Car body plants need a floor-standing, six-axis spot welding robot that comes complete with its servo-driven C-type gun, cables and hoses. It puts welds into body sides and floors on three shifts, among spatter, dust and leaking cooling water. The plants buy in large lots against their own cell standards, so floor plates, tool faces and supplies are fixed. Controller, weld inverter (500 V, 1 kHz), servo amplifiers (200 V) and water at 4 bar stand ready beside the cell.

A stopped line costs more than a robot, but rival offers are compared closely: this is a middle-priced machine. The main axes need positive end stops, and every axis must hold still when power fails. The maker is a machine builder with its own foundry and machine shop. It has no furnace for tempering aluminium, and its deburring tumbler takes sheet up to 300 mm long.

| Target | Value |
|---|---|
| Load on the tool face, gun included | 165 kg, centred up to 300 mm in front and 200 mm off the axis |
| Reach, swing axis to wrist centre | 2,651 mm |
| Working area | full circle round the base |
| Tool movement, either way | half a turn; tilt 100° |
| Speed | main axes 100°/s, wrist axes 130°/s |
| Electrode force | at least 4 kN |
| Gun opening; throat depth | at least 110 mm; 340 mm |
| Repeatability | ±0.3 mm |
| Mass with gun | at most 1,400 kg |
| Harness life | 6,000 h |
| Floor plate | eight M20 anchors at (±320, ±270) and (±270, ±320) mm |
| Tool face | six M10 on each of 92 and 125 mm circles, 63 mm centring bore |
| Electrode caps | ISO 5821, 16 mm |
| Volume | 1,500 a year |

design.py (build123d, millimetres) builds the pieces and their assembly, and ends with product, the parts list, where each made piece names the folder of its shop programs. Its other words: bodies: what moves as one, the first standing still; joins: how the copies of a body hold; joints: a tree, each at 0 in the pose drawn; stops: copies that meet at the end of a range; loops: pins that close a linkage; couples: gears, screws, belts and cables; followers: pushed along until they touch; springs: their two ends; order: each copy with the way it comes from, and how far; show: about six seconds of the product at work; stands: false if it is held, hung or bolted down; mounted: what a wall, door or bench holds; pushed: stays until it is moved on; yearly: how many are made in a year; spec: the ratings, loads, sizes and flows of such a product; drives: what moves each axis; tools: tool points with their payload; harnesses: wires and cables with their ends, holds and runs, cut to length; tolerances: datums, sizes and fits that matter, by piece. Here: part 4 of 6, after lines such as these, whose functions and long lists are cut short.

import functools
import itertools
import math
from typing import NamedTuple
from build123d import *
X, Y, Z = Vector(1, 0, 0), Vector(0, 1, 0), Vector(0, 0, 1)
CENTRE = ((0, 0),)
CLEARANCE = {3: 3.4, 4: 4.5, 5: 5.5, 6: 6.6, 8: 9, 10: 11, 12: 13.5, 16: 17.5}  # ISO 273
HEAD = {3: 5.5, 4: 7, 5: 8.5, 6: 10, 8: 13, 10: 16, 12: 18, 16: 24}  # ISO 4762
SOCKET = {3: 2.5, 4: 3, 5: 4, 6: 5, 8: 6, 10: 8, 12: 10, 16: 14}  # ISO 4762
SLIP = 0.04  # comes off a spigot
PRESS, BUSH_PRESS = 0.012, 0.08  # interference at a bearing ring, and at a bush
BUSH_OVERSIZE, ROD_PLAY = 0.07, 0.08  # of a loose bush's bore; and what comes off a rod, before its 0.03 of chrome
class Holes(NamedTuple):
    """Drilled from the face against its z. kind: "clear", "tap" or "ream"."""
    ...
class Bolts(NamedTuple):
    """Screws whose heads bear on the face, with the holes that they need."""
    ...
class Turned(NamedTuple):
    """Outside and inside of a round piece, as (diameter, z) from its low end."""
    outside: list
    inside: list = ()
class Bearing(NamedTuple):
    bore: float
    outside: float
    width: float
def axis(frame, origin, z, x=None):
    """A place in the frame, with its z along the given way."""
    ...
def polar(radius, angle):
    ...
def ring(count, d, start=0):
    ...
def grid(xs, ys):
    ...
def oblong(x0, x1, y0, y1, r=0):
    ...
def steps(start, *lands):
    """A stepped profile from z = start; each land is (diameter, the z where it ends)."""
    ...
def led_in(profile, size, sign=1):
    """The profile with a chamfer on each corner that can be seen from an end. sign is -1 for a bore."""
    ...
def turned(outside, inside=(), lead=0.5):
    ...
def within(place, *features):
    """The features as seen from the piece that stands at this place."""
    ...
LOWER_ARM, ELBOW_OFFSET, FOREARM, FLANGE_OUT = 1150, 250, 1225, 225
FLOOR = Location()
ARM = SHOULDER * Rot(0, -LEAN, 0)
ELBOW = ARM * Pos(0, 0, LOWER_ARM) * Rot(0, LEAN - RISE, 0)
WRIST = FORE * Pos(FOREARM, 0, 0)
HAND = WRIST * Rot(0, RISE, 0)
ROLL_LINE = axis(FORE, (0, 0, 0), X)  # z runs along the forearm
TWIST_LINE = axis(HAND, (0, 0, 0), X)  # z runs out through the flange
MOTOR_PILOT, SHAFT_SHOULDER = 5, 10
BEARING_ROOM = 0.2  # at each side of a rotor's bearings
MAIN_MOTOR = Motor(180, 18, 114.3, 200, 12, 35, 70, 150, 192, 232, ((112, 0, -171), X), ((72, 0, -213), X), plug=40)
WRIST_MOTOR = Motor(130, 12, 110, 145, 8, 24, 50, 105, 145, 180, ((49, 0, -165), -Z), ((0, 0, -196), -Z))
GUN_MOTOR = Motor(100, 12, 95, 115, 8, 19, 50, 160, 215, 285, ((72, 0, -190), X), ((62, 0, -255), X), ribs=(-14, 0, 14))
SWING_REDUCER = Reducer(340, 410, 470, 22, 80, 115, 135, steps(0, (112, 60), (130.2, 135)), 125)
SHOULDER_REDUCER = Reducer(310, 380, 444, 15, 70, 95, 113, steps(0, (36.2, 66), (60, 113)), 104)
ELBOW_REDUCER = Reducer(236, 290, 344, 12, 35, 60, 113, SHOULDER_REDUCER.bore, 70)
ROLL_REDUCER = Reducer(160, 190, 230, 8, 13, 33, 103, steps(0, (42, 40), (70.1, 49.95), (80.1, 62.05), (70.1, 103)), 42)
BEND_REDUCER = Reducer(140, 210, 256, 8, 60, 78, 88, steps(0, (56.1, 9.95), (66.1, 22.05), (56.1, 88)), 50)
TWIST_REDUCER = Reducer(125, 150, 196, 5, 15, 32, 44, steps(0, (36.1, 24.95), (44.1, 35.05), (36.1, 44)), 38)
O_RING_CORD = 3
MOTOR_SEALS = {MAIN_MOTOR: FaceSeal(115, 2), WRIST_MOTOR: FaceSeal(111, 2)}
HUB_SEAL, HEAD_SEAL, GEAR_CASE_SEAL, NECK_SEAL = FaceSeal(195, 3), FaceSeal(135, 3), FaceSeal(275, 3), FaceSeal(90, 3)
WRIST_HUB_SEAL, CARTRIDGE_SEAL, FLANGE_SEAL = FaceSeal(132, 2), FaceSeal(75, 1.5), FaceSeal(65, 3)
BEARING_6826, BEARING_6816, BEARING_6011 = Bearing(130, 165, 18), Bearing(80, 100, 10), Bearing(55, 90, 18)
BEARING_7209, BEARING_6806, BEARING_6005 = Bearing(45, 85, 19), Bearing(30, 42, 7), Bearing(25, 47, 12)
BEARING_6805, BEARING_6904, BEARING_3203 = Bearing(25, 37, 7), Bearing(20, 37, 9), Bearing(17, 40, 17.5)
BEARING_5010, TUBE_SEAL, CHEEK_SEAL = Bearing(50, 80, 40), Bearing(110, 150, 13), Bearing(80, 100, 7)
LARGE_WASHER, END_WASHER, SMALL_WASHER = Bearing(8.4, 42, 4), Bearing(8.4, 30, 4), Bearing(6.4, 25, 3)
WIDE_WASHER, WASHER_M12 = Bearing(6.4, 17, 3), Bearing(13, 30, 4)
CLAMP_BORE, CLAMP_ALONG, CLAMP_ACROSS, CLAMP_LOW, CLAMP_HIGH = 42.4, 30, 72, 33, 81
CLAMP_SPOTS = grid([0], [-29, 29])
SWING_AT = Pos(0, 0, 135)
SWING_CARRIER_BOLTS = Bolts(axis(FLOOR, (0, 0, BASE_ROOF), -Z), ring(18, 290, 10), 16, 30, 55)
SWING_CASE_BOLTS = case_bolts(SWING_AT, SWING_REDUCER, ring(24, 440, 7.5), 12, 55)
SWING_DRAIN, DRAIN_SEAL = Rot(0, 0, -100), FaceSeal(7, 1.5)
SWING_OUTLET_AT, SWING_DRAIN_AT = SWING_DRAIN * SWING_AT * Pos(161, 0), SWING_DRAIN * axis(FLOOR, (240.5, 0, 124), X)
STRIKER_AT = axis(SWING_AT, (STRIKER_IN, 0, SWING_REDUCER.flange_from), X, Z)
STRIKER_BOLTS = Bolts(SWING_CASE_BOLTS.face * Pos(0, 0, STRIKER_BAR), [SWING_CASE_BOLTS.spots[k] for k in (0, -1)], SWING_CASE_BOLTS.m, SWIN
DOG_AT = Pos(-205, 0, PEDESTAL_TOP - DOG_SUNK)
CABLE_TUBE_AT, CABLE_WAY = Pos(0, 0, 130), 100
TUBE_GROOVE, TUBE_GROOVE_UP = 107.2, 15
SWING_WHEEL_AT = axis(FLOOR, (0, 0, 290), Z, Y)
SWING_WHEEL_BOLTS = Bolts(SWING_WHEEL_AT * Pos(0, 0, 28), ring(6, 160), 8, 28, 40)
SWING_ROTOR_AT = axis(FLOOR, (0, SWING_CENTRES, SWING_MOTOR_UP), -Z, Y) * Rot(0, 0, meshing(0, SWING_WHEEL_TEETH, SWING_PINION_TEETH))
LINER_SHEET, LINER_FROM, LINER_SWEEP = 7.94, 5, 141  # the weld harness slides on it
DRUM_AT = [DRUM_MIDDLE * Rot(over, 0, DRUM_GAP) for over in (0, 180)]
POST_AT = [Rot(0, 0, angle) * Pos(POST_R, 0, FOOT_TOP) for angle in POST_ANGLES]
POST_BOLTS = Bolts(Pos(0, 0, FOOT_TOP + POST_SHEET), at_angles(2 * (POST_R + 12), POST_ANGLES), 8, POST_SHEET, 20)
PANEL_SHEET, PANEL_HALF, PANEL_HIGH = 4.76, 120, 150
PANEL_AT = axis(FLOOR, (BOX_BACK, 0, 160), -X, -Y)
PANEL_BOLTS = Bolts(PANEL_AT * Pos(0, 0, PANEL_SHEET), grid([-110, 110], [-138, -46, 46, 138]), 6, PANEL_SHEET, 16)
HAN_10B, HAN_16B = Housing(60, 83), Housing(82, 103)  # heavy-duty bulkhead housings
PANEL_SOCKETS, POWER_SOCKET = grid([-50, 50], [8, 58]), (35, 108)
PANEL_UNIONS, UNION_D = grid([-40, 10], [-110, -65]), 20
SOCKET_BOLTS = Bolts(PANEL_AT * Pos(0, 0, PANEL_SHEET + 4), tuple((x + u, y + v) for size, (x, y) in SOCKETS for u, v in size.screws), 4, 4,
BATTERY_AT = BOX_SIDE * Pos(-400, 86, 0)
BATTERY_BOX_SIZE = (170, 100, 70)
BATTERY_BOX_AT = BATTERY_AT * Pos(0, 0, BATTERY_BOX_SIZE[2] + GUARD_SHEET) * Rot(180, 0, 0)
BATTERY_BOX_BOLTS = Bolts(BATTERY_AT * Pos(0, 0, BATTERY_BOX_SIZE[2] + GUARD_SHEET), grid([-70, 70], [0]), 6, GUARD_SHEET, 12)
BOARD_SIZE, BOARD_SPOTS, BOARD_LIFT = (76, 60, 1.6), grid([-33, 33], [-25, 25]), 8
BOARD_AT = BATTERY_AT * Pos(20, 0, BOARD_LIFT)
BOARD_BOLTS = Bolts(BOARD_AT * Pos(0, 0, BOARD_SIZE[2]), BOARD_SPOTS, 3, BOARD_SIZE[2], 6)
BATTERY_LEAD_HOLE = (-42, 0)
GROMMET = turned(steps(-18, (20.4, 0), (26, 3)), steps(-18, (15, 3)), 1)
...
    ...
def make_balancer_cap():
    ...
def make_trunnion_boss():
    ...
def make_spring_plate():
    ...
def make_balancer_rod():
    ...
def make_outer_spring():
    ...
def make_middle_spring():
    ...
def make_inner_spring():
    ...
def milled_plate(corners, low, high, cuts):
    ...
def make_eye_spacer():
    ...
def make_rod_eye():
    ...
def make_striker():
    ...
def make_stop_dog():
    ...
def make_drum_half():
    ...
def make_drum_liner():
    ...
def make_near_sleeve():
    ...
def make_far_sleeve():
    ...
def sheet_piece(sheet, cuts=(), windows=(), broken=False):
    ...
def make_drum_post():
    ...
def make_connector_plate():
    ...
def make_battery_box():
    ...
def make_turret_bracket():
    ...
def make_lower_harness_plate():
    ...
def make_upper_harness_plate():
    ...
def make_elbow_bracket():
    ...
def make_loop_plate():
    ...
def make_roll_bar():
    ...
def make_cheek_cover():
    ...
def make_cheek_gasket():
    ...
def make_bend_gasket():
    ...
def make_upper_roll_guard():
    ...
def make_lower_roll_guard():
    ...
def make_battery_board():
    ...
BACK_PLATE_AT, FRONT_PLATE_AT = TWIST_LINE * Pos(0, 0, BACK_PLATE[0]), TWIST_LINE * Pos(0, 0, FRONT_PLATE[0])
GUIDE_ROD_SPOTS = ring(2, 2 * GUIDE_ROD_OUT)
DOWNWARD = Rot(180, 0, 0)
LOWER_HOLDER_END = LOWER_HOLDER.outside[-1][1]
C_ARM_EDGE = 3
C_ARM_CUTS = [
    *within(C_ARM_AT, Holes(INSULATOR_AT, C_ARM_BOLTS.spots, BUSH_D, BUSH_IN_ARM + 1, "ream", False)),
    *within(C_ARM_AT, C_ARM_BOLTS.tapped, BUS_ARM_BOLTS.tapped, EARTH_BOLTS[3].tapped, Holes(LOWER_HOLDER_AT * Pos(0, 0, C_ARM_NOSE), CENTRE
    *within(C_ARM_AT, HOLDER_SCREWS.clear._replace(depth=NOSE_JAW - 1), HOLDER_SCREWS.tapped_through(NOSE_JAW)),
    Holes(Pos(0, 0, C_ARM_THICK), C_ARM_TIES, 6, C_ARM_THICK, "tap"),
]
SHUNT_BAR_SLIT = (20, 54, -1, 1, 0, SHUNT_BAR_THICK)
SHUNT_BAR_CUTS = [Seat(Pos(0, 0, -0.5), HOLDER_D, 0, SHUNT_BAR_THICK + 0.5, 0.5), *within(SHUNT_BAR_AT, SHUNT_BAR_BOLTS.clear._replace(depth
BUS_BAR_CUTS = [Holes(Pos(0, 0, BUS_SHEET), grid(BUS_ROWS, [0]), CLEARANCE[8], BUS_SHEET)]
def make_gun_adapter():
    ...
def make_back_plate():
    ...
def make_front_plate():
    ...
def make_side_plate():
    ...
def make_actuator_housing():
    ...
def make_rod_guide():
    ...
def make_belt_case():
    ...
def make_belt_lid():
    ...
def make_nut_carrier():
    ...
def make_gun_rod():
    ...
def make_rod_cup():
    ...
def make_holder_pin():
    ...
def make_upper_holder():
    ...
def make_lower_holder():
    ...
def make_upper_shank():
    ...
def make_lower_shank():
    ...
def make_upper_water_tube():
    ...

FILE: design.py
def make_lower_water_tube():
    return make_tube(LOWER_WATER_TUBE)


def make_c_arm():
    with BuildPart() as arm:
        prism(C_ARM, 0, C_ARM_THICK)
        chamfer(arm.edges().filter_by(Plane.XY), C_ARM_EDGE)
        machine(C_ARM_CUTS)
        with BuildSketch(Plane.XY.offset(NOSE_JAW)):
            SlotCenterPoint((C_ARM_NOSE, NOSE_SLIT_END[1]), NOSE_SLIT_END, NOSE_SAW)
        extrude(amount=NOSE_SLIT, mode=Mode.SUBTRACT)
    return arm.part


def make_insulator():
    return sheet_piece(INSULATOR)


def make_insulating_bush():
    return round_piece(INSULATING_BUSH)


def make_shunt_bar():
    with BuildPart() as bar:
        prism(SHUNT_BAR, 0, SHUNT_BAR_THICK)
        machine(SHUNT_BAR_CUTS)
        block(*SHUNT_BAR_SLIT, mode=Mode.SUBTRACT)
    return bar.part


def make_bus_bar():
    return sheet_piece(BUS_BAR, BUS_BAR_CUTS)


# ---------------------------------------------------------------- bought parts


@functools.cache
def make_screw(m, length):
    with BuildPart() as screw:
        revolved([(0, -length), (m - 1, -length), (m, 0.5 - length), (m, 0), (HEAD[m], 0), (HEAD[m], 0.9 * m), (HEAD[m] - 0.2 * m, m), (0, m)])
        hexagon(SOCKET[m], 0.45 * m, m, Mode.SUBTRACT)
    return screw.part


def screws(*patterns):
    return [place * make_screw(bolts.m, bolts.length) for bolts in patterns for place in bolts.places]


def raceway(size, gap=0):
    """Where a bearing's rings part: the inner one is drawn with the row of balls."""
    shoulder, balls = (size.bore + share * (size.outside - size.bore) + 2 * gap for share in (0.3, 0.7))
    return steps(0, (shoulder, 0.25 * size.width - gap), (balls, 0.75 * size.width + gap), (shoulder, size.width))


@functools.cache
def make_inner_ring(size):
    return round_piece(Turned(raceway(size), led_in(steps(0, (size.bore, size.width)), 0.5, -1)))


@functools.cache
def make_outer_ring(size):
    with BuildPart() as outer:
        lathe(Turned(led_in(steps(0, (size.outside, size.width)), 0.5), raceway(size, 0.02)))
        for low in (0, size.width - 0.4):
            rounds(0.25 * size.bore + 0.75 * size.outside, low, low + 0.4, mode=Mode.SUBTRACT)
    return outer.part


def ball_row(size, gap=0):
    return oblong(0.82 * size.bore + 0.18 * size.outside - 2 * gap, raceway(size, gap)[2][0], 0.25 * size.width - gap, 0.75 * size.width + gap)


def make_ball_cage(size):
    with BuildPart() as cage:
        revolved(ball_row(size))
    return cage.part


def make_grooved_ring(size):
    with BuildPart() as inner:
        add(make_inner_ring(size))
        revolved(ball_row(size, 0.02), mode=Mode.SUBTRACT)
    return inner.part


def make_bush(size):
    """As sold: the bore is E7, and closes by 0.07 when the bush is pressed in."""
    return round_piece(turned(steps(0, (size.outside + BUSH_PRESS, size.width)), steps(0, (size.bore + BUSH_OVERSIZE, size.width))))


def make_circlip(size):
    with BuildPart() as clip:
        add(make_tube(size))
        block(0, size.outside, -1.5, 1.5, 0, size.width, mode=Mode.SUBTRACT)
    return clip.part


def make_lip_seal(size):
    with BuildPart() as seal:
        revolved([(size.outside, 0), (size.outside, size.width), (size.bore + 4, size.width), (size.bore - 1, 4), (size.bore - 1, 2), (size.bore + 8, 1), (size.bore + 10, size.width - 3), (size.outside - 6, size.width - 3), (size.outside - 6, 0)])
    return seal.part


def make_scraper(size):
    with BuildPart() as scraper:
        revolved([(size.outside, 0), (size.outside, size.width), (size.bore + 1, size.width), (size.bore + 1, 1), (size.bore - 1.3, -2), (size.bore - 1.3, -3), (size.bore + 2, -3), (size.bore + 5, 0)])
    return scraper.part


def groove_d(reducer):
    return reducer.body - 1.6 * O_RING_CORD


def make_o_ring(bore, cord=O_RING_CORD):
    with BuildPart() as seal:
        Torus((bore + cord) / 2, cord / 2)
    return seal.part


def octagon(motor):
    return [(*corner, 6) for corner in ring(8, (motor.square - 4) / math.cos(math.pi / 8), 22.5)]


def motor_socket(socket, d):
    place = axis(FLOOR, *socket)
    rounds(d, -26, 0, place)
    revolved(oblong(d - 8, d - 4, -12, 0), place, Mode.SUBTRACT)


def shaft_thread(motor):
    return Holes(Pos(0, 0, motor.reach), CENTRE, 8 if motor.shaft > 20 else 6, 22, "tap", False)


def rotor_bearing(motor):
    return Bearing(motor.shaft + 6.04, motor.shaft + 26, 10)


def rotor_bearings(motor, places):
    return placed(make_tube(rotor_bearing(motor)), [place * Pos(0, 0, z) for place in places for z in (-14, -motor.stator - 12)])


@functools.cache
def make_stator(motor):
    half = motor.square / 2
    with BuildPart() as stator:
        block(-half, half, -half, half, -motor.flange, 0, 0.14 * motor.square)
        prism(octagon(motor), -motor.stator, -motor.flange)
        for across, turn in itertools.product(motor.ribs, (0, 90)):
            block(-half, half, across - 3, across + 3, -motor.stator, -motor.flange, place=Rot(0, 0, turn))
        rounds(motor.pilot - SLIP, 0, MOTOR_PILOT)
        rounds(CLEARANCE[motor.screw], -motor.flange, 0, spots=ring(4, motor.circle, 45), mode=Mode.SUBTRACT)
        rounds(half + 2, -motor.stator, -motor.flange - 6, mode=Mode.SUBTRACT)
        rounds(motor.shaft + 6.1, -motor.stator, MOTOR_PILOT, mode=Mode.SUBTRACT)
        rounds(rotor_bearing(motor).outside + SLIP, -14 - BEARING_ROOM, -4 + BEARING_ROOM, mode=Mode.SUBTRACT)
    return stator.part


@functools.cache
def make_rotor(motor):
    with BuildPart() as rotor:
        lathe(turned(steps(-motor.brake - 15, (16, -motor.stator - 13), (motor.shaft + 6, -motor.stator + 4), (motor.square / 2, -motor.flange - 10), (motor.shaft + 6, SHAFT_SHOULDER), (motor.shaft - 0.02, motor.reach))))
        key(motor.shaft, SHAFT_SHOULDER + 4, motor.reach - 3)
        machine([shaft_thread(motor)])
    return rotor.part


@functools.cache
def make_brake(motor):
    with BuildPart() as brake:
        prism(octagon(motor), -motor.brake, -motor.stator)
        chamfer(brake.edges().filter_by(Plane.XY), 1.5)
        bore = steps(motor.stator - motor.brake, (16.1, -14), (motor.shaft + 7, -12 - BEARING_ROOM), (rotor_bearing(motor).outside + SLIP, -2 + BEARING_ROOM), (motor.shaft + 7, 0))
        revolved([(0, bore[0][1]), *bore, (0, 0)], Pos(0, 0, -motor.stator), Mode.SUBTRACT)
        motor_socket(motor.power, motor.plug)
    return brake.part


@functools.cache
def make_encoder(motor):
    d = 2 * motor.signal[0][0] - 36 if motor.signal[0][0] else 64
    with BuildPart() as encoder:
        revolved([(0, -motor.length), (d, -motor.length, 5), (d, -motor.brake), (17, -motor.brake), (17, -motor.brake - 16), (0, -motor.brake - 16)])
        motor_socket(motor.signal, 20)
    return encoder.part


def main_bearings(reducer, gap=0):
    """The carrier's outside, drawn with the two rows of its main bearing."""
    d, first = reducer.carrier + 2 * gap, reducer.case_from + 0.12 * reducer.length
    ridge, row = d + (reducer.body - reducer.carrier) / 2, 0.14 * reducer.length
    return steps(0, (d, first - gap), (ridge, first + row + gap), (d, reducer.length - 1.3 * row - gap), (ridge, reducer.length - 0.3 * row + gap), (d, reducer.length))


def output_seal(reducer):
    return Bearing(reducer.carrier - 2, reducer.carrier + 14, 0.08 * reducer.length)


def make_case(reducer, place, bolts):
    with BuildPart() as case:
        lathe(turned(steps(reducer.case_from, (reducer.body - SLIP, reducer.flange_from), (reducer.flange, reducer.flange_to), (reducer.body - SLIP, reducer.length)), lead=1))
        revolved([(0, 0), *main_bearings(reducer, 0.05), (0, reducer.length)], mode=Mode.SUBTRACT)
        rounds(output_seal(reducer).outside, 0, reducer.case_from + output_seal(reducer).width, mode=Mode.SUBTRACT)
        revolved(oblong(groove_d(reducer), reducer.body, reducer.o_ring - 2, reducer.o_ring + 2), mode=Mode.SUBTRACT)
        machine(within(place, bolts.clear))
    return case.part


def make_carrier(reducer, place, *cuts):
    outside = main_bearings(reducer, -SLIP / 2)
    return round_piece(Turned(led_in(outside, 0.5)[:2] + outside[1:], reducer.bore), within(place, *cuts))


def make_centre_gear():
    return round_piece(turned(steps(-93, (BEARING_6826.bore, -17), (180, 0), (BEARING_6826.bore - 0.02, 58)), steps(-93, (114, 58))), within(SWING_WHEEL_AT, SWING_WHEEL_BOLTS.tapped_through(17)))


@functools.cache
def make_input_gear():
    with BuildPart() as gear:
        lathe(turned(steps(SHAFT_SHOULDER, (58, 77), (36, 137)), steps(SHAFT_SHOULDER, (MAIN_MOTOR.shaft, 71), (CLEARANCE[8], 137))))
        keyway(MAIN_MOTOR.shaft, SHAFT_SHOULDER, 70)
    return gear.part


def make_splined_input(profile, spline):
    with BuildPart() as shaft:
        lathe(profile)
        broach_spline(spline)
    return shaft.part


@functools.cache
def make_clamp(*bores):
    """A split aluminium pipe clamp; the bundle runs along x."""
    height = CLAMP_HEIGHTS[bores]
    with BuildPart() as clamp:
        block(-CLAMP_ALONG / 2, CLAMP_ALONG / 2, -CLAMP_ACROSS / 2, CLAMP_ACROSS / 2, 0, height, 6)
        rounds(CLAMP_BORE, -CLAMP_ALONG, CLAMP_ALONG, ALONG_X, grid([0], bores), Mode.SUBTRACT)
        for z, y in itertools.product(bores, (-CLAMP_ACROSS / 2, CLAMP_ACROSS / 2)):
            block(-CLAMP_ALONG, CLAMP_ALONG, y - 2, y + 2, z - 1, z + 1, mode=Mode.SUBTRACT)
        rounds(CLEARANCE[6], 0, height, spots=CLAMP_SPOTS, mode=Mode.SUBTRACT)
    return clamp.part


@functools.cache
def make_nipple(thread, flats, stem, length):
    """A grease or hose nipple, with its thread toward -z."""
    with BuildPart() as nipple:
        revolved([(3, -7), (thread, -7), (thread, 1), (stem - 1.5, 1), (stem - 1.5, length - 5), (stem, length - 4), (stem - 1.5, length), (3, length)])
        hexagon(flats, 0.2, 5)
        rounds(3, 0, 6, mode=Mode.SUBTRACT)
    return nipple.part


@functools.cache
def make_plug():
    with BuildPart() as plug:
        lathe(turned(steps(-8, (8, 0)), lead=0.6))
        hexagon(4, -4, 0, Mode.SUBTRACT)
    return plug.part


@functools.cache
def make_stop_pad():
    with BuildPart() as pad:
        revolved([(0, -10), (8, -10), (8, 0), (PAD_SIZE[0], 0), (PAD_SIZE[0] - 2, PAD_SIZE[1], 3), (0, PAD_SIZE[1])])
    return pad.part


def make_elbow_buffer():
    return milled_plate(BUFFER, 0, BUFFER_THICK, within(BUFFER_AT[0], BUFFER_BOLTS[0].sunk(BUFFER_THICK), BUFFER_BOLTS[0].clear))


@functools.cache
def make_standoff(m, flats, length):
    with BuildPart() as standoff:
        hexagon(flats, 0, length)
        rounds(m, -2 * m, 0)
        rounds(m, length - 2 * m, length, mode=Mode.SUBTRACT)
    return standoff.part


def make_nut(m, flats, height):
    with BuildPart() as nut:
        hexagon(flats, 0, height)
        rounds(m, 0, height, mode=Mode.SUBTRACT)
    return nut.part


def make_panel_socket(size):
    with BuildPart() as socket:
        block(-size.span / 2 - 5, size.span / 2 + 5, -21.5, 21.5, 0, 4, 4)
        prism(size.window(play=0.5), -16, 28)
        prism(size.window(play=2.5), 14, 28, mode=Mode.SUBTRACT)
        rounds(CLEARANCE[4], 0, 4, spots=size.screws, mode=Mode.SUBTRACT)
    return socket.part


def make_union():
    with BuildPart() as union:
        rounds(UNION_D, -20, 18)
        hexagon(24, 0, 6)
        rounds(8, -20, 18, mode=Mode.SUBTRACT)
    return union.part


def make_tie_mount():
    """A saddle on an M6 stud; the tie passes under its bridge."""
    with BuildPart() as mount:
        block(-10, 10, -6, 6, 0, 8, 2)
        block(-4, 4, -7, 7, 2, 5, mode=Mode.SUBTRACT)
        rounds(6, -8, 0)
    return mount.part


def make_cable_clip():
    """A hinged clip on an M6 stud, drawn shut."""
    with BuildPart() as clip:
        block(-7, 7, -8, 8, 0, CLIP_UP, 2)
        rounds(CLIP_BORE + 5, -8, 8, ALONG_X, [(0, CLIP_UP)])
        rounds(CLIP_BORE, -8, 8, ALONG_X, [(0, CLIP_UP)], Mode.SUBTRACT)
        rounds(6, -8, 0)
    return clip.part

def make_transformer():
    back, front, near, far, low, top = TRANSFORMER
    side = axis(FLOOR, (0, near, 0), -Y)
    with BuildPart() as transformer:
        block(*TRANSFORMER, 6)
        block(628, 648, SHUNT_SIDE - 20, SHUNT_SIDE + 20, -110, low)
        block(540, 580, C_ARM_THICK / 2 - 20, C_ARM_THICK / 2, -110, low)
        # the terminal cover on its side, with two caps, four screws and the lifting bosses
        block(back + 8, front - 8, 105, 250, 0, 6, 8, side)
        block(back + 8, front - 8, 262, top - 4, 0, 6, 8, side)
        for x, z, d in ((595, 168, 76), (602, 295, 36)):
            revolved([(0, 6), (d, 6), (d, 22), (d - 10, 22), (d - 10, 10), (0, 10)], side * Pos(x, z))
        rounds(16, 6, 14, side, [(522, 228), (640, 228), (522, 122), (545, 290)])
        rounds(18, top, top + 16, spots=grid([back + 16, front - 16], [near + 16, far - 16]))
        for place, d in ((PRIMARY_AT, 56), (THERMOSTAT_AT, 14)):
            rounds(d, -22, 0, HAND.inverse() * place)
        block(front - 8, 706, 56, far - 2, low + 2, 2, 3)
        for place in COOLING_PORT_AT:
            rounds(COOLING_BOSS, -8, 0, HAND.inverse() * place)
            rounds(6, -16, 0, HAND.inverse() * place, mode=Mode.SUBTRACT)
        machine(TRANSFORMER_CUTS)
    return transformer.part


def make_manifold():
    with BuildPart() as manifold:
        block(-24, 24, -22, 22, 0, MANIFOLD_BOLTS.grip, 3)
        rounds(15, 22, 34, SIDE_VIEW, MANIFOLD_PORTS)
        rounds(8, 0, 34, SIDE_VIEW, MANIFOLD_PORTS, Mode.SUBTRACT)
        rounds(COOLING_BOSS, -SIDE_SHEET - 2, 0, spots=COOLING_SPOTS)
        rounds(6, -SIDE_SHEET - 2, MANIFOLD_PORTS[0][1], spots=COOLING_SPOTS, mode=Mode.SUBTRACT)
        rounds(12, MANIFOLD_PORTS[0][1] - 5, MANIFOLD_PORTS[-1][1] + 5, spots=COOLING_SPOTS, mode=Mode.SUBTRACT)
        machine(within(MANIFOLD_AT, MANIFOLD_BOLTS.clear))
    return manifold.part


def make_shunt():
    back = 648 + BUS_SHEET
    r = (SHUNT_FRONT - back) / 2 - 0.5
    inner_back, inner_front, inner_top = back + SHUNT_THICK, SHUNT_FRONT - SHUNT_THICK, SHUNT_TOP - SHUNT_THICK
    outer = [(back, -310), (back, SHUNT_TOP, r), (SHUNT_FRONT, SHUNT_TOP, r), (SHUNT_FRONT, -468)]
    inner = [(inner_front, -468), (inner_front, inner_top, r - SHUNT_THICK), (inner_back, inner_top, r - SHUNT_THICK), (inner_back, -310)]
    with BuildPart() as shunt:
        prism(outer + inner, -SHUNT_SIDE - SHUNT_WIDTH / 2, -SHUNT_SIDE + SHUNT_WIDTH / 2, SIDE_VIEW)
        machine(SHUNT_CUTS)
    return shunt.part


def make_ball_screw():
    stop = NUT_SEAT + NUT_LENGTH + GUN_STROKE - GUN_GAP
    with BuildPart() as screw:
        lathe(turned(steps(NUT_SEAT - GUN_GAP - CAP_WEAR, (20, stop), (23.5, ACTUATOR_TOP), (BEARING_3203.bore, ACTUATOR_TOP + 17), (11.98, SCREW_END))))
        key(12, SCREW_END - 26, SCREW_END - 2)
        machine([SCREW_THREAD])
    return screw.part


def make_ball_nut():
    return round_piece(turned(steps(NUT_SEAT - 5, (NUT_PILOT - SLIP, NUT_SEAT), (54, NUT_SEAT + 10), (35, NUT_SEAT + NUT_LENGTH)), steps(NUT_SEAT - 5, (20.1, NUT_SEAT + NUT_LENGTH))), within(GUN_AXIS, NUT_BOLTS.clear))


def make_pulley(d, shaft, low, flange=0):
    under, top = BELT_LOW - 2, BELT_LOW + BELT_WIDTH + 2
    rim = [(d + flange, under + 1), (d, top - 1), (d + flange, top)] if flange else [(d, top)]
    with BuildPart() as pulley:
        lathe(turned(steps(low, (shaft + 9, under), *rim), steps(low, (shaft, top)), 0.3))
        keyway(shaft, low, top)
    return pulley.part


def make_belt():
    with BuildPart() as belt:
        for extra, mode in ((5, Mode.ADD), (0, Mode.SUBTRACT)):
            extrude(two_circles(LARGE_PULLEY + extra, SMALL_PULLEY + extra, BELT_CENTRES), BELT_WIDTH, dir=Z, mode=mode)
    return belt.part


def make_guide_rod():
    return round_piece(turned(steps(ACTUATOR_LOW - 12, (GUIDE_ROD_D + PRESS, ACTUATOR_TOP + 12))))


def make_cap():
    with BuildPart() as cap:
        revolved([(0, 0), (SHANK_D, 0, 5), (SHANK_D, CAP_LENGTH), (CAP_TAPER, CAP_LENGTH), (CAP_TAPER - TAPER * (CAP_SEAT + 2), SHANK_FROM - 2), (0, SHANK_FROM - 3)])
    return cap.part


SCREWS = {
    "Swing carrier screw": [SWING_CARRIER_BOLTS],
    "Swing case screw": [SWING_CASE_BOLTS._replace(spots=SWING_CASE_BOLTS.spots[1:-1])],
    "Striker screw": [STRIKER_BOLTS],
    "Swing wheel screw": [SWING_WHEEL_BOLTS],
    "Main motor screw": MAIN_MOTOR_BOLTS,
    "Pinion screw": [Bolts(place * Pos(0, 0, END_WASHER.width), CENTRE, 8, 5, 20) for place in PINION_WASHER_AT],
    "Input gear screw": [Bolts(place * Pos(0, 0, 137), CENTRE, 8, 67, 85) for place in MAIN_ROTOR_AT[1:]],
    "Shoulder case screw": [SHOULDER_CASE_BOLTS],
    "Shoulder carrier screw": [SHOULDER_CARRIER_BOLTS],
    "Buffer screw": BUFFER_BOLTS,
    "Pin screw": PIN_BOLTS,
    "Balancer cap screw": [SHELL_CAP_BOLTS],
    "Elbow case screw": [ELBOW_CASE_BOLTS],
    "Elbow carrier screw": [ELBOW_CARRIER_BOLTS],
    "Wrist motor screw": WRIST_MOTOR_BOLTS,
    "Gun motor screw": [GUN_MOTOR_BOLTS],
    "Forearm screw": [FOREARM_BOLTS],
    "Roll case screw": [ROLL_CASE_BOLTS],
    "Roll carrier screw": [ROLL_CARRIER_BOLTS],
    "Bend case screw": [BEND_CASE_BOLTS],
    "Bend carrier screw": [BEND_CARRIER_BOLTS],
    "Bend input screw": [Bolts(BEND_OUTPUT_AT * Pos(0, 0, 153), CENTRE, 8, 53, 65)],
    "Bend cover screw": [BEND_COVER_BOLTS],
    "Cartridge screw": CARTRIDGE_BOLTS,
    "End screw": [Bolts(place * Pos(0, 0, SMALL_WASHER.width), CENTRE, 6, 4, 16) for place in (*SMALL_WASHER_AT, TWIST_OUTPUT_AT * Pos(0, 0, 73))],
    "Retainer screw": RETAINER_BOLTS,
    "Cheek screw": [CHEEK_BOLTS],
    "Twist case screw": [TWIST_CASE_BOLTS],
    "Tool flange screw": [TOOL_FLANGE_BOLTS],
    "Post screw": [POST_BOLTS],
    "Drum screw": DRUM_BOLTS,
    "Panel screw": [PANEL_BOLTS],
    "Earth screw": EARTH_BOLTS,
    "Socket screw": [SOCKET_BOLTS],
    "Battery box screw": [BATTERY_BOX_BOLTS],
    "Board screw": [BOARD_BOLTS],
    "Turret bracket screw": [TURRET_BRACKET_BOLTS],
    "Harness plate screw": ARM_PLATE_BOLTS,
    "Elbow bracket screw": [ELBOW_BRACKET_BOLTS, LOOP_PLATE_BOLTS],
    "Sleeve screw": SLEEVE_BOLTS,
    "Roll bar screw": [ROLL_BAR_BOLTS],
    "Roll guard screw": ROLL_RING_BOLTS,
    "Clamp screw": CLAMP_BOLTS,
    "Long clamp screw": TWIN_CLAMP_BOLTS + TALL_CLAMP_BOLTS,
    "Adapter screw": [ADAPTER_BOLTS],
    "Back plate screw": [BACK_PLATE_BOLTS],
    "Side plate screw": [pair[side] for side in (0, 1) for pair in SIDE_BOLTS.values()],
    "Actuator screw": [ACTUATOR_BOLTS],
    "Rod guide screw": [GUIDE_BOLTS],
    "Belt case screw": [BELT_CASE_BOLTS],
    "Lid screw": [LID_BOLTS],
    "Ball nut screw": [NUT_BOLTS],
    "C-arm screw": [C_ARM_BOLTS],
    "Holder screw": [HOLDER_SCREWS],
    "Shunt bar screw": [SHUNT_BAR_BOLTS],
    "Conductor screw": [*TERMINAL_BOLTS, BUS_ARM_BOLTS, SHUNT_BOLTS],
    "Shunt screw": [BUS_SHUNT_BOLTS],
    "Manifold screw": [MANIFOLD_BOLTS],
}
DOWELS = {
    "Bend dowel": [BEND_DOWELS],
    "Twist dowel": [TWIST_DOWELS],
    "Back plate dowel": [BACK_PLATE_DOWELS],
    "Side plate dowel": [*SIDE_DOWELS["back"], *SIDE_DOWELS["front"]],
    "Actuator dowel": [pins._replace(spots=pins.spots[:1]) for pins in ACTUATOR_DOWELS],
    "Actuator diamond pin": [pins._replace(spots=pins.spots[1:]) for pins in ACTUATOR_DOWELS],
}
# Where a spigot or a round dowel centres the joint, the other pins bear along their circle only and are free across it
DIAMOND_LAND = {"Bend dowel": 3, "Twist dowel": 2.5, "Actuator diamond pin": 2.5}
DIAMOND_PLAY, DIAMOND_WAIST = 0.02, 0.8  # what comes off the head; its width across the corners between the flats, in diameters
BEARINGS = {
    "Centre bearing": ("deep groove ball bearing 6826", BEARING_6826, [Pos(0, 0, TURRET_ROOF)]),
    "Eye bearing": ("sealed double row roller bearing NNF 5010, with grease holes, 108 kN dynamic and 160 kN static", BEARING_5010, [EYE_AT * Pos(0, 0, -BEARING_5010.width / 2)]),
    "Roll shaft bearing": ("sealed ball bearing 6011-2RS", BEARING_6011, [ROLL_LINE * Pos(0, 0, ROLL_BEARING)]),
    "Bend shaft bearing": ("sealed ball bearing 6806-2RS", BEARING_6806, [ROLL_LINE * Pos(0, 0, BEND_BEARING)]),
    "Twist wheel bearing": ("sealed ball bearing 6005-2RS", BEARING_6005, [ROLL_LINE * Pos(0, 0, TWIST_SEAT)]),
    "Neck bearing": ("angular contact ball bearing 7209", BEARING_7209, [BEND_DRIVE_AT * Pos(0, 0, z) for z in NECK_BEARINGS]),
    "Nested bearing": ("thin ball bearing 6805-2RS", BEARING_6805, [TWIST_DRIVE_AT * Pos(0, 0, z) for z in (34, 41)]),
    "Cross bearing": ("angular contact ball bearing 7904", BEARING_6904, [place * Pos(0, 0, z) for place in CARTRIDGE_AT for z in CROSS_BEARINGS]),
    "Cheek bearing": ("sealed ball bearing 6816-2RS", BEARING_6816, [CARTRIDGE_AT[0] * Pos(0, 0, CHEEK_BEARING)]),
    "Thrust bearing": ("double row angular contact ball bearing 3203", BEARING_3203, [GUN_AXIS * Pos(0, 0, ACTUATOR_TOP)]),
}
FACE_SEALS = {
    "Main motor O-ring": (MOTOR_SEALS[MAIN_MOTOR], [place * DOWNWARD for place in MAIN_MOTOR_AT]),
    "Wrist motor O-ring": (MOTOR_SEALS[WRIST_MOTOR], [place * DOWNWARD for place in WRIST_MOTOR_AT]),
    "Drain O-ring": (DRAIN_SEAL, [SWING_OUTLET_AT]),
    "Hub O-ring": (HUB_SEAL, [SHOULDER_CARRIER_AT]),
    "Head O-ring": (HEAD_SEAL, [ELBOW_CARRIER_AT]),
    "Gear case O-ring": (GEAR_CASE_SEAL, [ROLL_LINE * Pos(0, 0, GEAR_CASE_FRONT)]),
    "Neck O-ring": (NECK_SEAL, [ROLL_AT]),
    "Wrist hub O-ring": (WRIST_HUB_SEAL, [BEND_CARRIER_AT]),
    "Cartridge O-ring": (CARTRIDGE_SEAL, [CARTRIDGE_AT[0] * Pos(0, 0, WRIST_HUB_FAR)]),
    "Flange O-ring": (FLANGE_SEAL, [TWIST_AT]),
}


def o_rings(name):
    seal, faces = FACE_SEALS[name]
    return placed(make_o_ring(*seal), [face * Pos(0, 0, -seal.depth / 2) for face in faces])


def washers(size, *patterns):
    return placed(make_tube(size), [place * Pos(0, 0, -size.width) for bolts in patterns for place in bolts.places])


def fitted(name):
    return screws(*SCREWS[name])


def dowels(name):
    first = DOWELS[name][0]
    pin = round_piece(turned(steps(0, (first.d, first.length)), lead=first.d / 10))
    return placed(pin, [pins.face * Pos(*spot, pins.proud - pins.length) for pins in DOWELS[name] for spot in pins.spots])


def diamond_pins(name):
    _, _, d, length, proud, _ = DOWELS[name][0]
    head, land = d - DIAMOND_PLAY, DIAMOND_LAND[name]
    shoulder = math.sqrt(head**2 - land**2) / 2
    relief = [(land / 2, shoulder), (DIAMOND_WAIST * d / 2, 0), (land / 2, -shoulder), (d, -d), (d, d)]
    with BuildPart() as pin:
        lathe(turned(steps(proud - length, (d + PRESS, 0), (head, proud)), lead=d / 10))
        for turn in (0, 180):
            prism(relief, 0, proud, Rot(0, 0, turn), Mode.SUBTRACT)
    return placed(pin.part, [pins.face * Pos(x, y) * Rot(0, 0, math.degrees(math.atan2(y, x))) for pins in DOWELS[name] for x, y in pins.spots])


def inserts(name):
    bore, seats = INSERTS[name]
    return placed(make_tube(Bearing(bore, CLAMP_BORE, CLAMP_ALONG)), [axis(CLAMPS[kind][number - 1], (-CLAMP_ALONG / 2, 0, up), X) for kind, number, up in seats])


def inner_rings(name):
    return [place * make_inner_ring(BEARINGS[name][1]) for place in BEARINGS[name][2]]


def outer_rings(name):
    return [place * make_outer_ring(BEARINGS[name][1]) for place in BEARINGS[name][2]]


def placed(piece, places):
    return [place * piece for place in places]


if __name__ == "__main__":
    assembly = Compound(
        children=[
            FLOOR * make_base(),  # Base-1
            FLOOR * make_turret(),  # Turret-1
            ARM * make_lower_arm(),  # Lower arm-1
            ELBOW * make_elbow_housing(),  # Elbow housing-1
            ROLL_LINE * make_forearm(),  # Forearm-1
            WRIST * make_wrist_base(),  # Wrist base-1
            HAND * make_wrist_fork(),  # Wrist fork-1
            BEND_COVER_AT * make_bend_cover(),  # Bend cover-1
            CHEEK_COVER_AT * make_cheek_cover(),  # Cheek cover-1
            TWIST_LINE * make_tool_flange(),  # Tool flange-1
            CABLE_TUBE_AT * make_cable_tube(),  # Cable tube-1
            Pos(0, 0, 349) * make_lip_seal(TUBE_SEAL),  # Tube seal-1
            SWING_AT * make_case(SWING_REDUCER, SWING_AT, SWING_CASE_BOLTS),  # Swing reducer case-1
            SWING_AT * make_carrier(SWING_REDUCER, SWING_AT, SWING_CARRIER_BOLTS.tapped, Holes(SWING_OUTLET_AT * DOWNWARD, CENTRE, 6, SWING_REDUCER.length)),  # Swing reducer carrier-1
            SWING_AT * Pos(0, 0, SWING_REDUCER.case_from) * make_tube(output_seal(SWING_REDUCER)),  # Swing reducer seal-1
            SWING_AT * Pos(0, 0, SWING_REDUCER.o_ring) * make_o_ring(groove_d(SWING_REDUCER)),  # Swing O-ring-1
            SHOULDER_AT * make_case(SHOULDER_REDUCER, SHOULDER_AT, SHOULDER_CASE_BOLTS),  # Shoulder reducer case-1
            SHOULDER_CARRIER_AT * make_carrier(SHOULDER_REDUCER, SHOULDER_CARRIER_AT, SHOULDER_CARRIER_BOLTS.tapped),  # Shoulder reducer carrier-1
            SHOULDER_AT * Pos(0, 0, SHOULDER_REDUCER.case_from) * make_tube(output_seal(SHOULDER_REDUCER)),  # Shoulder reducer seal-1
            SHOULDER_AT * Pos(0, 0, SHOULDER_REDUCER.o_ring) * make_o_ring(groove_d(SHOULDER_REDUCER)),  # Shoulder O-ring-1
            ELBOW_AT * make_case(ELBOW_REDUCER, ELBOW_AT, ELBOW_CASE_BOLTS),  # Elbow reducer case-1
            ELBOW_CARRIER_AT * make_carrier(ELBOW_REDUCER, ELBOW_CARRIER_AT, ELBOW_CARRIER_BOLTS.tapped),  # Elbow reducer carrier-1
            ELBOW_AT * Pos(0, 0, ELBOW_REDUCER.case_from) * make_tube(output_seal(ELBOW_REDUCER)),  # Elbow reducer seal-1
            ELBOW_AT * Pos(0, 0, ELBOW_REDUCER.o_ring) * make_o_ring(groove_d(ELBOW_REDUCER)),  # Elbow O-ring-1
            ROLL_AT * make_case(ROLL_REDUCER, ROLL_AT, ROLL_CASE_BOLTS),  # Roll reducer case-1
            ROLL_AT * make_carrier(ROLL_REDUCER, ROLL_AT, ROLL_CARRIER_BOLTS.tapped),  # Roll reducer carrier-1
            ROLL_AT * Pos(0, 0, ROLL_REDUCER.case_from) * make_tube(output_seal(ROLL_REDUCER)),  # Roll reducer seal-1
            ROLL_AT * Pos(0, 0, ROLL_REDUCER.o_ring) * make_o_ring(groove_d(ROLL_REDUCER)),  # Roll O-ring-1
            BEND_AT * make_case(BEND_REDUCER, BEND_AT, BEND_CASE_BOLTS),  # Bend reducer case-1
            BEND_CARRIER_AT * make_carrier(BEND_REDUCER, BEND_CARRIER_AT, BEND_CARRIER_BOLTS.clear, BEND_CARRIER_BOLTS.sunk(13), BEND_DOWELS.over, BEND_GREASE_WAYS),  # Bend reducer carrier-1
            BEND_AT * Pos(0, 0, BEND_REDUCER.case_from) * make_tube(output_seal(BEND_REDUCER)),  # Bend reducer seal-1
            BEND_AT * round_piece(BEND_REDUCER_CAP, [CAP_GREASE_WAYS]),  # Bend reducer cap-1
            BEND_AT * Pos(0, 0, BEND_REDUCER.o_ring) * make_o_ring(groove_d(BEND_REDUCER)),  # Bend O-ring-1
            TWIST_AT * make_case(TWIST_REDUCER, TWIST_AT, TWIST_CASE_BOLTS),  # Twist reducer case-1
            TWIST_AT * make_carrier(TWIST_REDUCER, TWIST_AT, TOOL_FLANGE_BOLTS.tapped, TWIST_DOWELS.under),  # Twist reducer carrier-1
            TWIST_AT * Pos(0, 0, TWIST_REDUCER.case_from) * make_tube(output_seal(TWIST_REDUCER)),  # Twist reducer seal-1
            TWIST_AT * Pos(0, 0, TWIST_REDUCER.o_ring) * make_o_ring(groove_d(TWIST_REDUCER)),  # Twist O-ring-1
            *o_rings("Main motor O-ring"),  # Main motor O-ring
            *o_rings("Wrist motor O-ring"),  # Wrist motor O-ring
            *o_rings("Drain O-ring"),  # Drain O-ring
            *o_rings("Hub O-ring"),  # Hub O-ring
            *o_rings("Head O-ring"),  # Head O-ring
            *o_rings("Gear case O-ring"),  # Gear case O-ring
            *o_rings("Neck O-ring"),  # Neck O-ring
            *o_rings("Wrist hub O-ring"),  # Wrist hub O-ring
            *o_rings("Cartridge O-ring"),  # Cartridge O-ring
            *o_rings("Flange O-ring"),  # Flange O-ring
            CABLE_TUBE_AT * Pos(0, 0, TUBE_GROOVE_UP) * make_o_ring(TUBE_GROOVE),  # Tube O-ring-1
            CARTRIDGE_AT[0] * Pos(0, 0, CHEEK_BEARING) * DOWNWARD * make_lip_seal(CHEEK_SEAL),  # Cheek seal-1
            BEND_COVER_AT * UNDER_COVER * make_bend_gasket(),  # Bend gasket-1
            CHEEK_COVER_AT * UNDER_COVER * make_cheek_gasket(),  # Cheek gasket-1
            SWING_WHEEL_AT * make_centre_gear(),  # Swing reducer input-1
            SHOULDER_MOTOR_AT * make_input_gear(),  # Shoulder reducer input-1
            ELBOW_MOTOR_AT * make_input_gear(),  # Elbow reducer input-1
            ROLL_AT * make_splined_input(ROLL_INPUT, ROLL_SPLINE.over(83, 113)),  # Roll reducer input-1
            BEND_OUTPUT_AT * make_splined_input(BEND_INPUT, BEND_SPLINE.over(64, 101)),  # Bend reducer input-1
            TWIST_OUTPUT_AT * make_splined_input(TWIST_INPUT, TWIST_SPLINE.over(44, 71)),  # Twist reducer input-1
            *placed(make_stator(MAIN_MOTOR), MAIN_MOTOR_AT),  # Main motor stator
            *placed(make_rotor(MAIN_MOTOR), MAIN_ROTOR_AT),  # Main motor rotor
            *rotor_bearings(MAIN_MOTOR, MAIN_MOTOR_AT),  # Main motor bearing
            *placed(make_brake(MAIN_MOTOR), MAIN_MOTOR_AT),  # Main motor brake
            *placed(make_encoder(MAIN_MOTOR), MAIN_MOTOR_AT),  # Main motor encoder
            *placed(make_stator(WRIST_MOTOR), WRIST_MOTOR_AT),  # Wrist motor stator
            *placed(make_rotor(WRIST_MOTOR), WRIST_ROTOR_AT),  # Wrist motor rotor
            *rotor_bearings(WRIST_MOTOR, WRIST_MOTOR_AT),  # Wrist motor bearing
            *placed(make_brake(WRIST_MOTOR), WRIST_MOTOR_AT),  # Wrist motor brake
            *placed(make_encoder(WRIST_MOTOR), WRIST_MOTOR_AT),  # Wrist motor encoder
            *placed(make_stator(GUN_MOTOR), [GUN_MOTOR_AT]),  # Gun motor stator
            *placed(make_rotor(GUN_MOTOR), [GUN_MOTOR_AT]),  # Gun motor rotor
            *rotor_bearings(GUN_MOTOR, [GUN_MOTOR_AT]),  # Gun motor bearing
            *placed(make_brake(GUN_MOTOR), [GUN_MOTOR_AT]),  # Gun motor brake
            *placed(make_encoder(GUN_MOTOR), [GUN_MOTOR_AT]),  # Gun motor encoder
            SWING_WHEEL_AT * make_swing_wheel(),  # Swing wheel-1
            SWING_ROTOR_AT * Pos(0, 0, SHAFT_SHOULDER) * make_swing_pinion(),  # Swing pinion-1
            WRIST_ROTOR_AT[0] * Pos(0, 0, SHAFT_SHOULDER) * make_roll_pinion(),  # Roll pinion-1
            WRIST_ROTOR_AT[1] * Pos(0, 0, SHAFT_SHOULDER) * make_bend_pinion(),  # Bend pinion-1
            WRIST_ROTOR_AT[2] * Pos(0, 0, SHAFT_SHOULDER) * make_twist_pinion(),  # Twist pinion-1
            PINION_WASHER_AT[0] * make_tube(LARGE_WASHER),  # Large washer-1
            *placed(make_tube(END_WASHER), PINION_WASHER_AT[1:]),  # Pinion washer
            *placed(make_tube(SMALL_WASHER), SMALL_WASHER_AT),  # End washer
            ROLL_LINE * make_roll_wheel(),  # Roll wheel-1
            ROLL_LINE * make_bend_wheel(),  # Bend wheel-1
            ROLL_LINE * make_twist_wheel(),  # Twist wheel-1

            ROLL_LINE * Pos(0, 0, ROLL_TIP + ROLL_COLLAR) * make_roll_tube(),  # Roll tube-1
            ROLL_LINE * Pos(0, 0, BEND_TIP + BEND_COLLAR) * make_bend_tube(),  # Bend tube-1
            ROLL_LINE * Pos(0, 0, TWIST_TIP + TWIST_COLLAR) * make_twist_tube(),  # Twist tube-1
            *placed(make_roll_shaft_end(), [ROLL_LINE * Pos(0, 0, ROLL_TIP), ROLL_AT * Pos(0, 0, 84)]),  # Roll shaft end
            *placed(make_bend_shaft_end(), [ROLL_LINE * Pos(0, 0, BEND_TIP), BEND_DRIVE_AT * Pos(0, 0, 101)]),  # Bend shaft end
            *placed(make_twist_shaft_end(), [ROLL_LINE * Pos(0, 0, TWIST_TIP), TWIST_DRIVE_AT * Pos(0, 0, 29)]),  # Twist shaft end
            ROLL_LINE * Pos(0, 0, ROLL_WHEEL_TEETH.start - ROLL_CLIP.width) * make_circlip(ROLL_CLIP),  # Roll circlip-1
            ROLL_LINE * Pos(0, 0, BEND_WHEEL_TEETH.start - BEND_CLIP.width) * make_circlip(BEND_CLIP),  # Bend circlip-1
            ROLL_LINE * Pos(0, 0, BEND_BEARING - BORE_CLIP.width) * make_circlip(BORE_CLIP),  # Bore circlip-1
            BEND_DRIVE_AT * Pos(0, 0, 90) * make_circlip(MITRE_CLIP),  # Neck circlip-1
            TWIST_DRIVE_AT * Pos(0, 0, 48) * make_circlip(TWIST_CLIP),  # Twist circlip-1
            BEND_DRIVE_AT * make_bend_drive_mitre(),  # Bend drive mitre-1
            BEND_OUTPUT_AT * make_bend_output_mitre(),  # Bend output mitre-1
            TWIST_DRIVE_AT * make_twist_drive_mitre(),  # Twist drive mitre-1
            *placed(make_cross_mitre(), CROSS_AT),  # Cross mitre
            TWIST_OUTPUT_AT * make_twist_output_mitre(),  # Twist output mitre-1
            CROSS_AT[0] * make_transfer_wheel(),  # Transfer wheel-1
            CROSS_AT[1] * make_transfer_pinion(),  # Transfer pinion-1
            *placed(make_cartridge(), CARTRIDGE_AT),  # Cartridge
            *placed(make_cross_spacer(), CROSS_AT),  # Cross spacer
            *placed(make_tube(CROSS_SHIM), [place * Pos(0, 0, CROSS_BEARINGS[0] - CROSS_SHIM.width) for place in CROSS_AT]),  # Cross shim
            BEND_DRIVE_AT * Pos(0, 0, NECK_BEARINGS[0] - NECK_SHIM.width) * make_tube(NECK_SHIM),  # Neck shim-1
            BEND_DRIVE_AT * make_neck_spacer(),  # Neck spacer-1
            BEND_DRIVE_AT * Pos(0, 0, MITRE_SEAL_BACK - MITRE_SEAL.width) * make_lip_seal(MITRE_SEAL),  # Mitre seal-1
            *inner_rings("Centre bearing"),  # Centre bearing inner
            *outer_rings("Centre bearing"),  # Centre bearing outer
            *inner_rings("Eye bearing"),  # Eye bearing inner
            *outer_rings("Eye bearing"),  # Eye bearing outer
            *inner_rings("Roll shaft bearing"),  # Roll shaft bearing inner
            *outer_rings("Roll shaft bearing"),  # Roll shaft bearing outer
            *inner_rings("Bend shaft bearing"),  # Bend shaft bearing inner
            *outer_rings("Bend shaft bearing"),  # Bend shaft bearing outer
            *inner_rings("Twist wheel bearing"),  # Twist wheel bearing inner
            *outer_rings("Twist wheel bearing"),  # Twist wheel bearing outer
            *inner_rings("Neck bearing"),  # Neck bearing inner
            *outer_rings("Neck bearing"),  # Neck bearing outer
            *placed(make_grooved_ring(BEARING_6805), BEARINGS["Nested bearing"][2]),  # Nested bearing inner
            *placed(make_ball_cage(BEARING_6805), BEARINGS["Nested bearing"][2]),  # Nested bearing cage
            *outer_rings("Nested bearing"),  # Nested bearing outer
            *inner_rings("Cross bearing"),  # Cross bearing inner
            *outer_rings("Cross bearing"),  # Cross bearing outer
            *inner_rings("Cheek bearing"),  # Cheek bearing inner
            *outer_rings("Cheek bearing"),  # Cheek bearing outer
            *inner_rings("Thrust bearing"),  # Thrust bearing inner
            *outer_rings("Thrust bearing"),  # Thrust bearing outer
            BALANCER * make_balancer_tube(),  # Balancer tube-1
            BALANCER * make_balancer_head(),  # Balancer head-1
            BALANCER * make_balancer_cap(),  # Balancer cap-1
            *placed(make_trunnion_boss(), TRUNNION_BOSS_AT),  # Trunnion boss
            *placed(make_bush(TRUNNION_BUSH), [place * Pos(0, 0, 3) for place in TRUNNION_BOSS_AT]),  # Trunnion bush
            *placed(make_trunnion_pin(), TRUNNION_AT),  # Trunnion pin
            BALANCER * Pos(0, 0, 209) * make_bush(ROD_BUSH),  # Balancer bush-1
            BALANCER * make_balancer_rod(),  # Balancer rod-1
            BALANCER * make_spring_plate(),  # Spring plate-1
            BALANCER * Pos(0, 0, SPRING_BACK) * make_outer_spring(),  # Outer spring-1
            BALANCER * Pos(0, 0, SPRING_BACK) * make_middle_spring(),  # Middle spring-1
            BALANCER * Pos(0, 0, SPRING_BACK) * make_inner_spring(),  # Inner spring-1
            EYE_AT * make_rod_eye(),  # Rod eye-1
            *placed(make_eye_spacer(), [EYE_AT, EYE_AT * DOWNWARD]),  # Eye spacer
            CRANK_PIN_AT * make_crank_pin(),  # Crank pin-1
            *placed(make_stop_pad(), STOP_PAD_AT),  # Stop pad
            *placed(make_elbow_buffer(), BUFFER_AT),  # Elbow buffer
            STRIKER_AT * make_striker(),  # Striker-1
            DOG_AT * make_stop_dog(),  # Stop dog-1
            *placed(make_nipple(8, 10, 6.5, 13), [place for place, _ in NIPPLES]),  # Grease nipple
            *placed(make_plug(), [hole.face * Pos(*spot) for hole in DRAIN_HOLES for spot in hole.spots]),  # Drain plug
            *placed(make_drum_post(), POST_AT),  # Drum post
            *placed(make_drum_half(), DRUM_AT),  # Drum half
            *placed(make_drum_liner(), [place * Rot(0, 0, LINER_FROM) for place in DRUM_AT]),  # Drum liner
            PANEL_AT * make_connector_plate(),  # Connector plate-1
            *placed(make_panel_socket(HAN_10B), [PANEL_AT * Pos(*spot, PANEL_SHEET) for spot in PANEL_SOCKETS]),  # Panel socket
            PANEL_AT * Pos(*POWER_SOCKET, PANEL_SHEET) * make_panel_socket(HAN_16B),  # Power socket-1
            *placed(make_union(), [PANEL_AT * Pos(*spot, PANEL_SHEET) for spot in PANEL_UNIONS]),  # Water union
            *placed(make_nut(UNION_D, 24, 6), [PANEL_AT * Pos(*spot, -6) for spot in PANEL_UNIONS]),  # Union nut
            BATTERY_AT * Pos(*BATTERY_LEAD_HOLE) * round_piece(GROMMET),  # Grommet-1
            BOARD_AT * make_battery_board(),  # Battery board-1
            *placed(make_standoff(3, 5.5, BOARD_LIFT), [BOARD_AT * Pos(*spot, -BOARD_LIFT) for spot in BOARD_SPOTS]),  # Board standoff
            *placed(make_standoff(6, 10, BATTERY_BOX_SIZE[2]), [BATTERY_AT * Pos(*spot) for spot in BATTERY_BOX_BOLTS.spots]),  # Box standoff
            BATTERY_BOX_AT * make_battery_box(),  # Battery box-1
            TURRET_BRACKET_AT * make_turret_bracket(),  # Turret bracket-1
            ARM_PLATE_AT[0] * make_lower_harness_plate(),  # Lower harness plate-1
            ARM_PLATE_AT[1] * make_upper_harness_plate(),  # Upper harness plate-1
            ELBOW_BRACKET_AT * make_elbow_bracket(),  # Elbow bracket-1
            LOOP_PLATE_AT * make_loop_plate(),  # Loop plate-1
            SLEEVE_AT[0] * make_near_sleeve(),  # Near sleeve-1
            SLEEVE_AT[1] * make_far_sleeve(),  # Far sleeve-1
            ROLL_LINE * make_upper_roll_guard(),  # Upper roll guard-1
            ROLL_LINE * make_lower_roll_guard(),  # Lower roll guard-1
            ROLL_BAR_AT * make_roll_bar(),  # Roll bar-1
            *placed(make_clamp(CLAMP_LOW), CLAMP_AT),  # Clamp
            *placed(make_clamp(CLAMP_LOW, CLAMP_HIGH), TWIN_CLAMP_AT),  # Twin clamp
            *placed(make_clamp(CLAMP_HIGH), TALL_CLAMP_AT),  # Tall clamp
            *inserts("Clamp insert"),  # Clamp insert
            *inserts("Swing clamp insert"),  # Swing clamp insert
            *inserts("Weld clamp insert"),  # Weld clamp insert
            TWIST_LINE * make_gun_adapter(),  # Gun adapter-1
            TWIST_LINE * Pos(*polar(62.5, -90), FLANGE_OUT - 7.5) * round_piece(turned(steps(0, (10, 16)), lead=1)),  # Flange dowel-1
            BACK_PLATE_AT * make_back_plate(),  # Back plate-1
            FRONT_PLATE_AT * make_front_plate(),  # Front plate-1
            *placed(make_side_plate(), SIDE_PLATE_AT),  # Side plate
            HAND * make_transformer(),  # Transformer-1
            MANIFOLD_AT * make_manifold(),  # Water manifold-1
            GUN_AXIS * make_actuator_housing(),  # Actuator housing-1
            GUN_AXIS * make_rod_guide(),  # Rod guide-1
            GUN_AXIS * Pos(0, 0, ACTUATOR_LOW - GUIDE_BUSH.width) * make_bush(GUIDE_BUSH),  # Guide bush-1
            GUN_AXIS * Pos(0, 0, GUIDE_LOW) * make_scraper(ROD_SCRAPER),  # Rod scraper-1
            *placed(make_guide_rod(), [GUN_AXIS * Pos(*spot) for spot in GUIDE_ROD_SPOTS]),  # Guide rod
            GUN_AXIS * make_belt_case(),  # Belt case-1
            LID_AT * make_belt_lid(),  # Belt lid-1
            GUN_AXIS * make_ball_screw(),  # Ball screw-1
            GUN_AXIS * make_ball_nut(),  # Ball nut-1
            GUN_AXIS * make_pulley(LARGE_PULLEY, 12, ACTUATOR_TOP + BEARING_3203.width),  # Large pulley-1
            GUN_MOTOR_AT * Pos(0, 0, -ACTUATOR_TOP) * make_pulley(SMALL_PULLEY, GUN_MOTOR.shaft, ACTUATOR_TOP + SHAFT_SHOULDER, 7),  # Small pulley-1
            GUN_AXIS * Pos(0, 0, BELT_LOW) * Rot(0, 0, -90) * make_belt(),  # Belt-1
            GUN_AXIS * make_nut_carrier(),  # Nut carrier-1
            GUN_AXIS * make_gun_rod(),  # Gun rod-1
            GUN_AXIS * make_rod_cup(),  # Rod cup-1
            GUN_AXIS * HOLDER_PIN_AT * make_holder_pin(),  # Holder pin-1
            GUN_AXIS * make_upper_holder(),  # Upper holder-1
            LOWER_HOLDER_AT * make_lower_holder(),  # Lower holder-1
            UPPER_CAP_AT * make_upper_shank(),  # Upper shank-1
            LOWER_CAP_AT * make_lower_shank(),  # Lower shank-1
            UPPER_CAP_AT * Pos(0, 0, 13) * make_upper_water_tube(),  # Upper water tube-1
            LOWER_CAP_AT * Pos(0, 0, 13) * make_lower_water_tube(),  # Lower water tube-1
            *placed(make_cap(), [UPPER_CAP_AT, LOWER_CAP_AT]),  # Electrode cap
            *placed(make_nipple(6, 10, 8, 22), UPPER_PORT_AT + LOWER_PORT_AT),  # Hose nipple
            *placed(make_plug(), [LOWER_HOLDER_AT * Pos(0, z - LOWER_AXIS, LOWER_HOLDER_END + 1) for z, _ in LOWER_WAYS]),  # Water plug
            C_ARM_AT * make_c_arm(),  # C-arm-1
            *placed(make_tie_mount(), TIE_AT),  # Tie mount
            CLIP_AT * make_cable_clip(),  # Cable clip-1
            INSULATOR_AT * make_insulator(),  # Insulator-1
            *placed(make_insulating_bush(), [BUSH_SEAT * Pos(*spot) for spot in C_ARM_BOLTS.spots]),  # Insulating bush
            *placed(make_bus_bar(), BUS_AT),  # Bus bar
            SHUNT_BAR_AT * make_shunt_bar(),  # Shunt bar-1
            HAND * make_shunt(),  # Shunt-1
            *diamond_pins("Bend dowel"),  # Bend dowel
            *diamond_pins("Twist dowel"),  # Twist dowel
            *dowels("Back plate dowel"),  # Back plate dowel
            *dowels("Side plate dowel"),  # Side plate dowel
            *dowels("Actuator dowel"),  # Actuator dowel
            *diamond_pins("Actuator diamond pin"),  # Actuator diamond pin
            *fitted("Swing carrier screw"),  # Swing carrier screw
            *fitted("Swing case screw"),  # Swing case screw
            *fitted("Striker screw"),  # Striker screw
            *fitted("Swing wheel screw"),  # Swing wheel screw
            *fitted("Main motor screw"),  # Main motor screw
            *fitted("Pinion screw"),  # Pinion screw
            *fitted("Input gear screw"),  # Input gear screw
            *fitted("Shoulder case screw"),  # Shoulder case screw
            *fitted("Shoulder carrier screw"),  # Shoulder carrier screw
            *fitted("Buffer screw"),  # Buffer screw
            *fitted("Pin screw"),  # Pin screw
            *fitted("Balancer cap screw"),  # Balancer cap screw
            *fitted("Elbow case screw"),  # Elbow case screw
            *fitted("Elbow carrier screw"),  # Elbow carrier screw
            *fitted("Wrist motor screw"),  # Wrist motor screw
            *washers(WIDE_WASHER, GUN_MOTOR_BOLTS),  # Gun motor washer
            *fitted("Gun motor screw"),  # Gun motor screw
            *fitted("Forearm screw"),  # Forearm screw
            *fitted("Roll case screw"),  # Roll case screw
            *fitted("Roll carrier screw"),  # Roll carrier screw
            *fitted("Bend case screw"),  # Bend case screw
            *fitted("Bend carrier screw"),  # Bend carrier screw
            *fitted("Bend input screw"),  # Bend input screw
            *fitted("Bend cover screw"),  # Bend cover screw
            *fitted("Cartridge screw"),  # Cartridge screw
            *fitted("End screw"),  # End screw
            *washers(SMALL_WASHER, *RETAINER_BOLTS),  # Retainer washer
            *fitted("Retainer screw"),  # Retainer screw
            *fitted("Cheek screw"),  # Cheek screw
            *fitted("Twist case screw"),  # Twist case screw
            *fitted("Tool flange screw"),  # Tool flange screw
            *fitted("Post screw"),  # Post screw
            *fitted("Drum screw"),  # Drum screw
            *fitted("Panel screw"),  # Panel screw
            *placed(make_tube(EARTH_WASHER), EARTH_AT),  # Earth washer
            *fitted("Earth screw"),  # Earth screw
            *fitted("Socket screw"),  # Socket screw
            *fitted("Battery box screw"),  # Battery box screw
            *fitted("Board screw"),  # Board screw
            *fitted("Turret bracket screw"),  # Turret bracket screw
            *fitted("Harness plate screw"),  # Harness plate screw
            *fitted("Elbow bracket screw"),  # Elbow bracket screw
            *fitted("Sleeve screw"),  # Sleeve screw
            *fitted("Roll bar screw"),  # Roll bar screw
            *fitted("Roll guard screw"),  # Roll guard screw
            *fitted("Clamp screw"),  # Clamp screw
            *fitted("Long clamp screw"),  # Long clamp screw
            *fitted("Adapter screw"),  # Adapter screw
            *fitted("Back plate screw"),  # Back plate screw
            *fitted("Side plate screw"),  # Side plate screw
            *fitted("Actuator screw"),  # Actuator screw
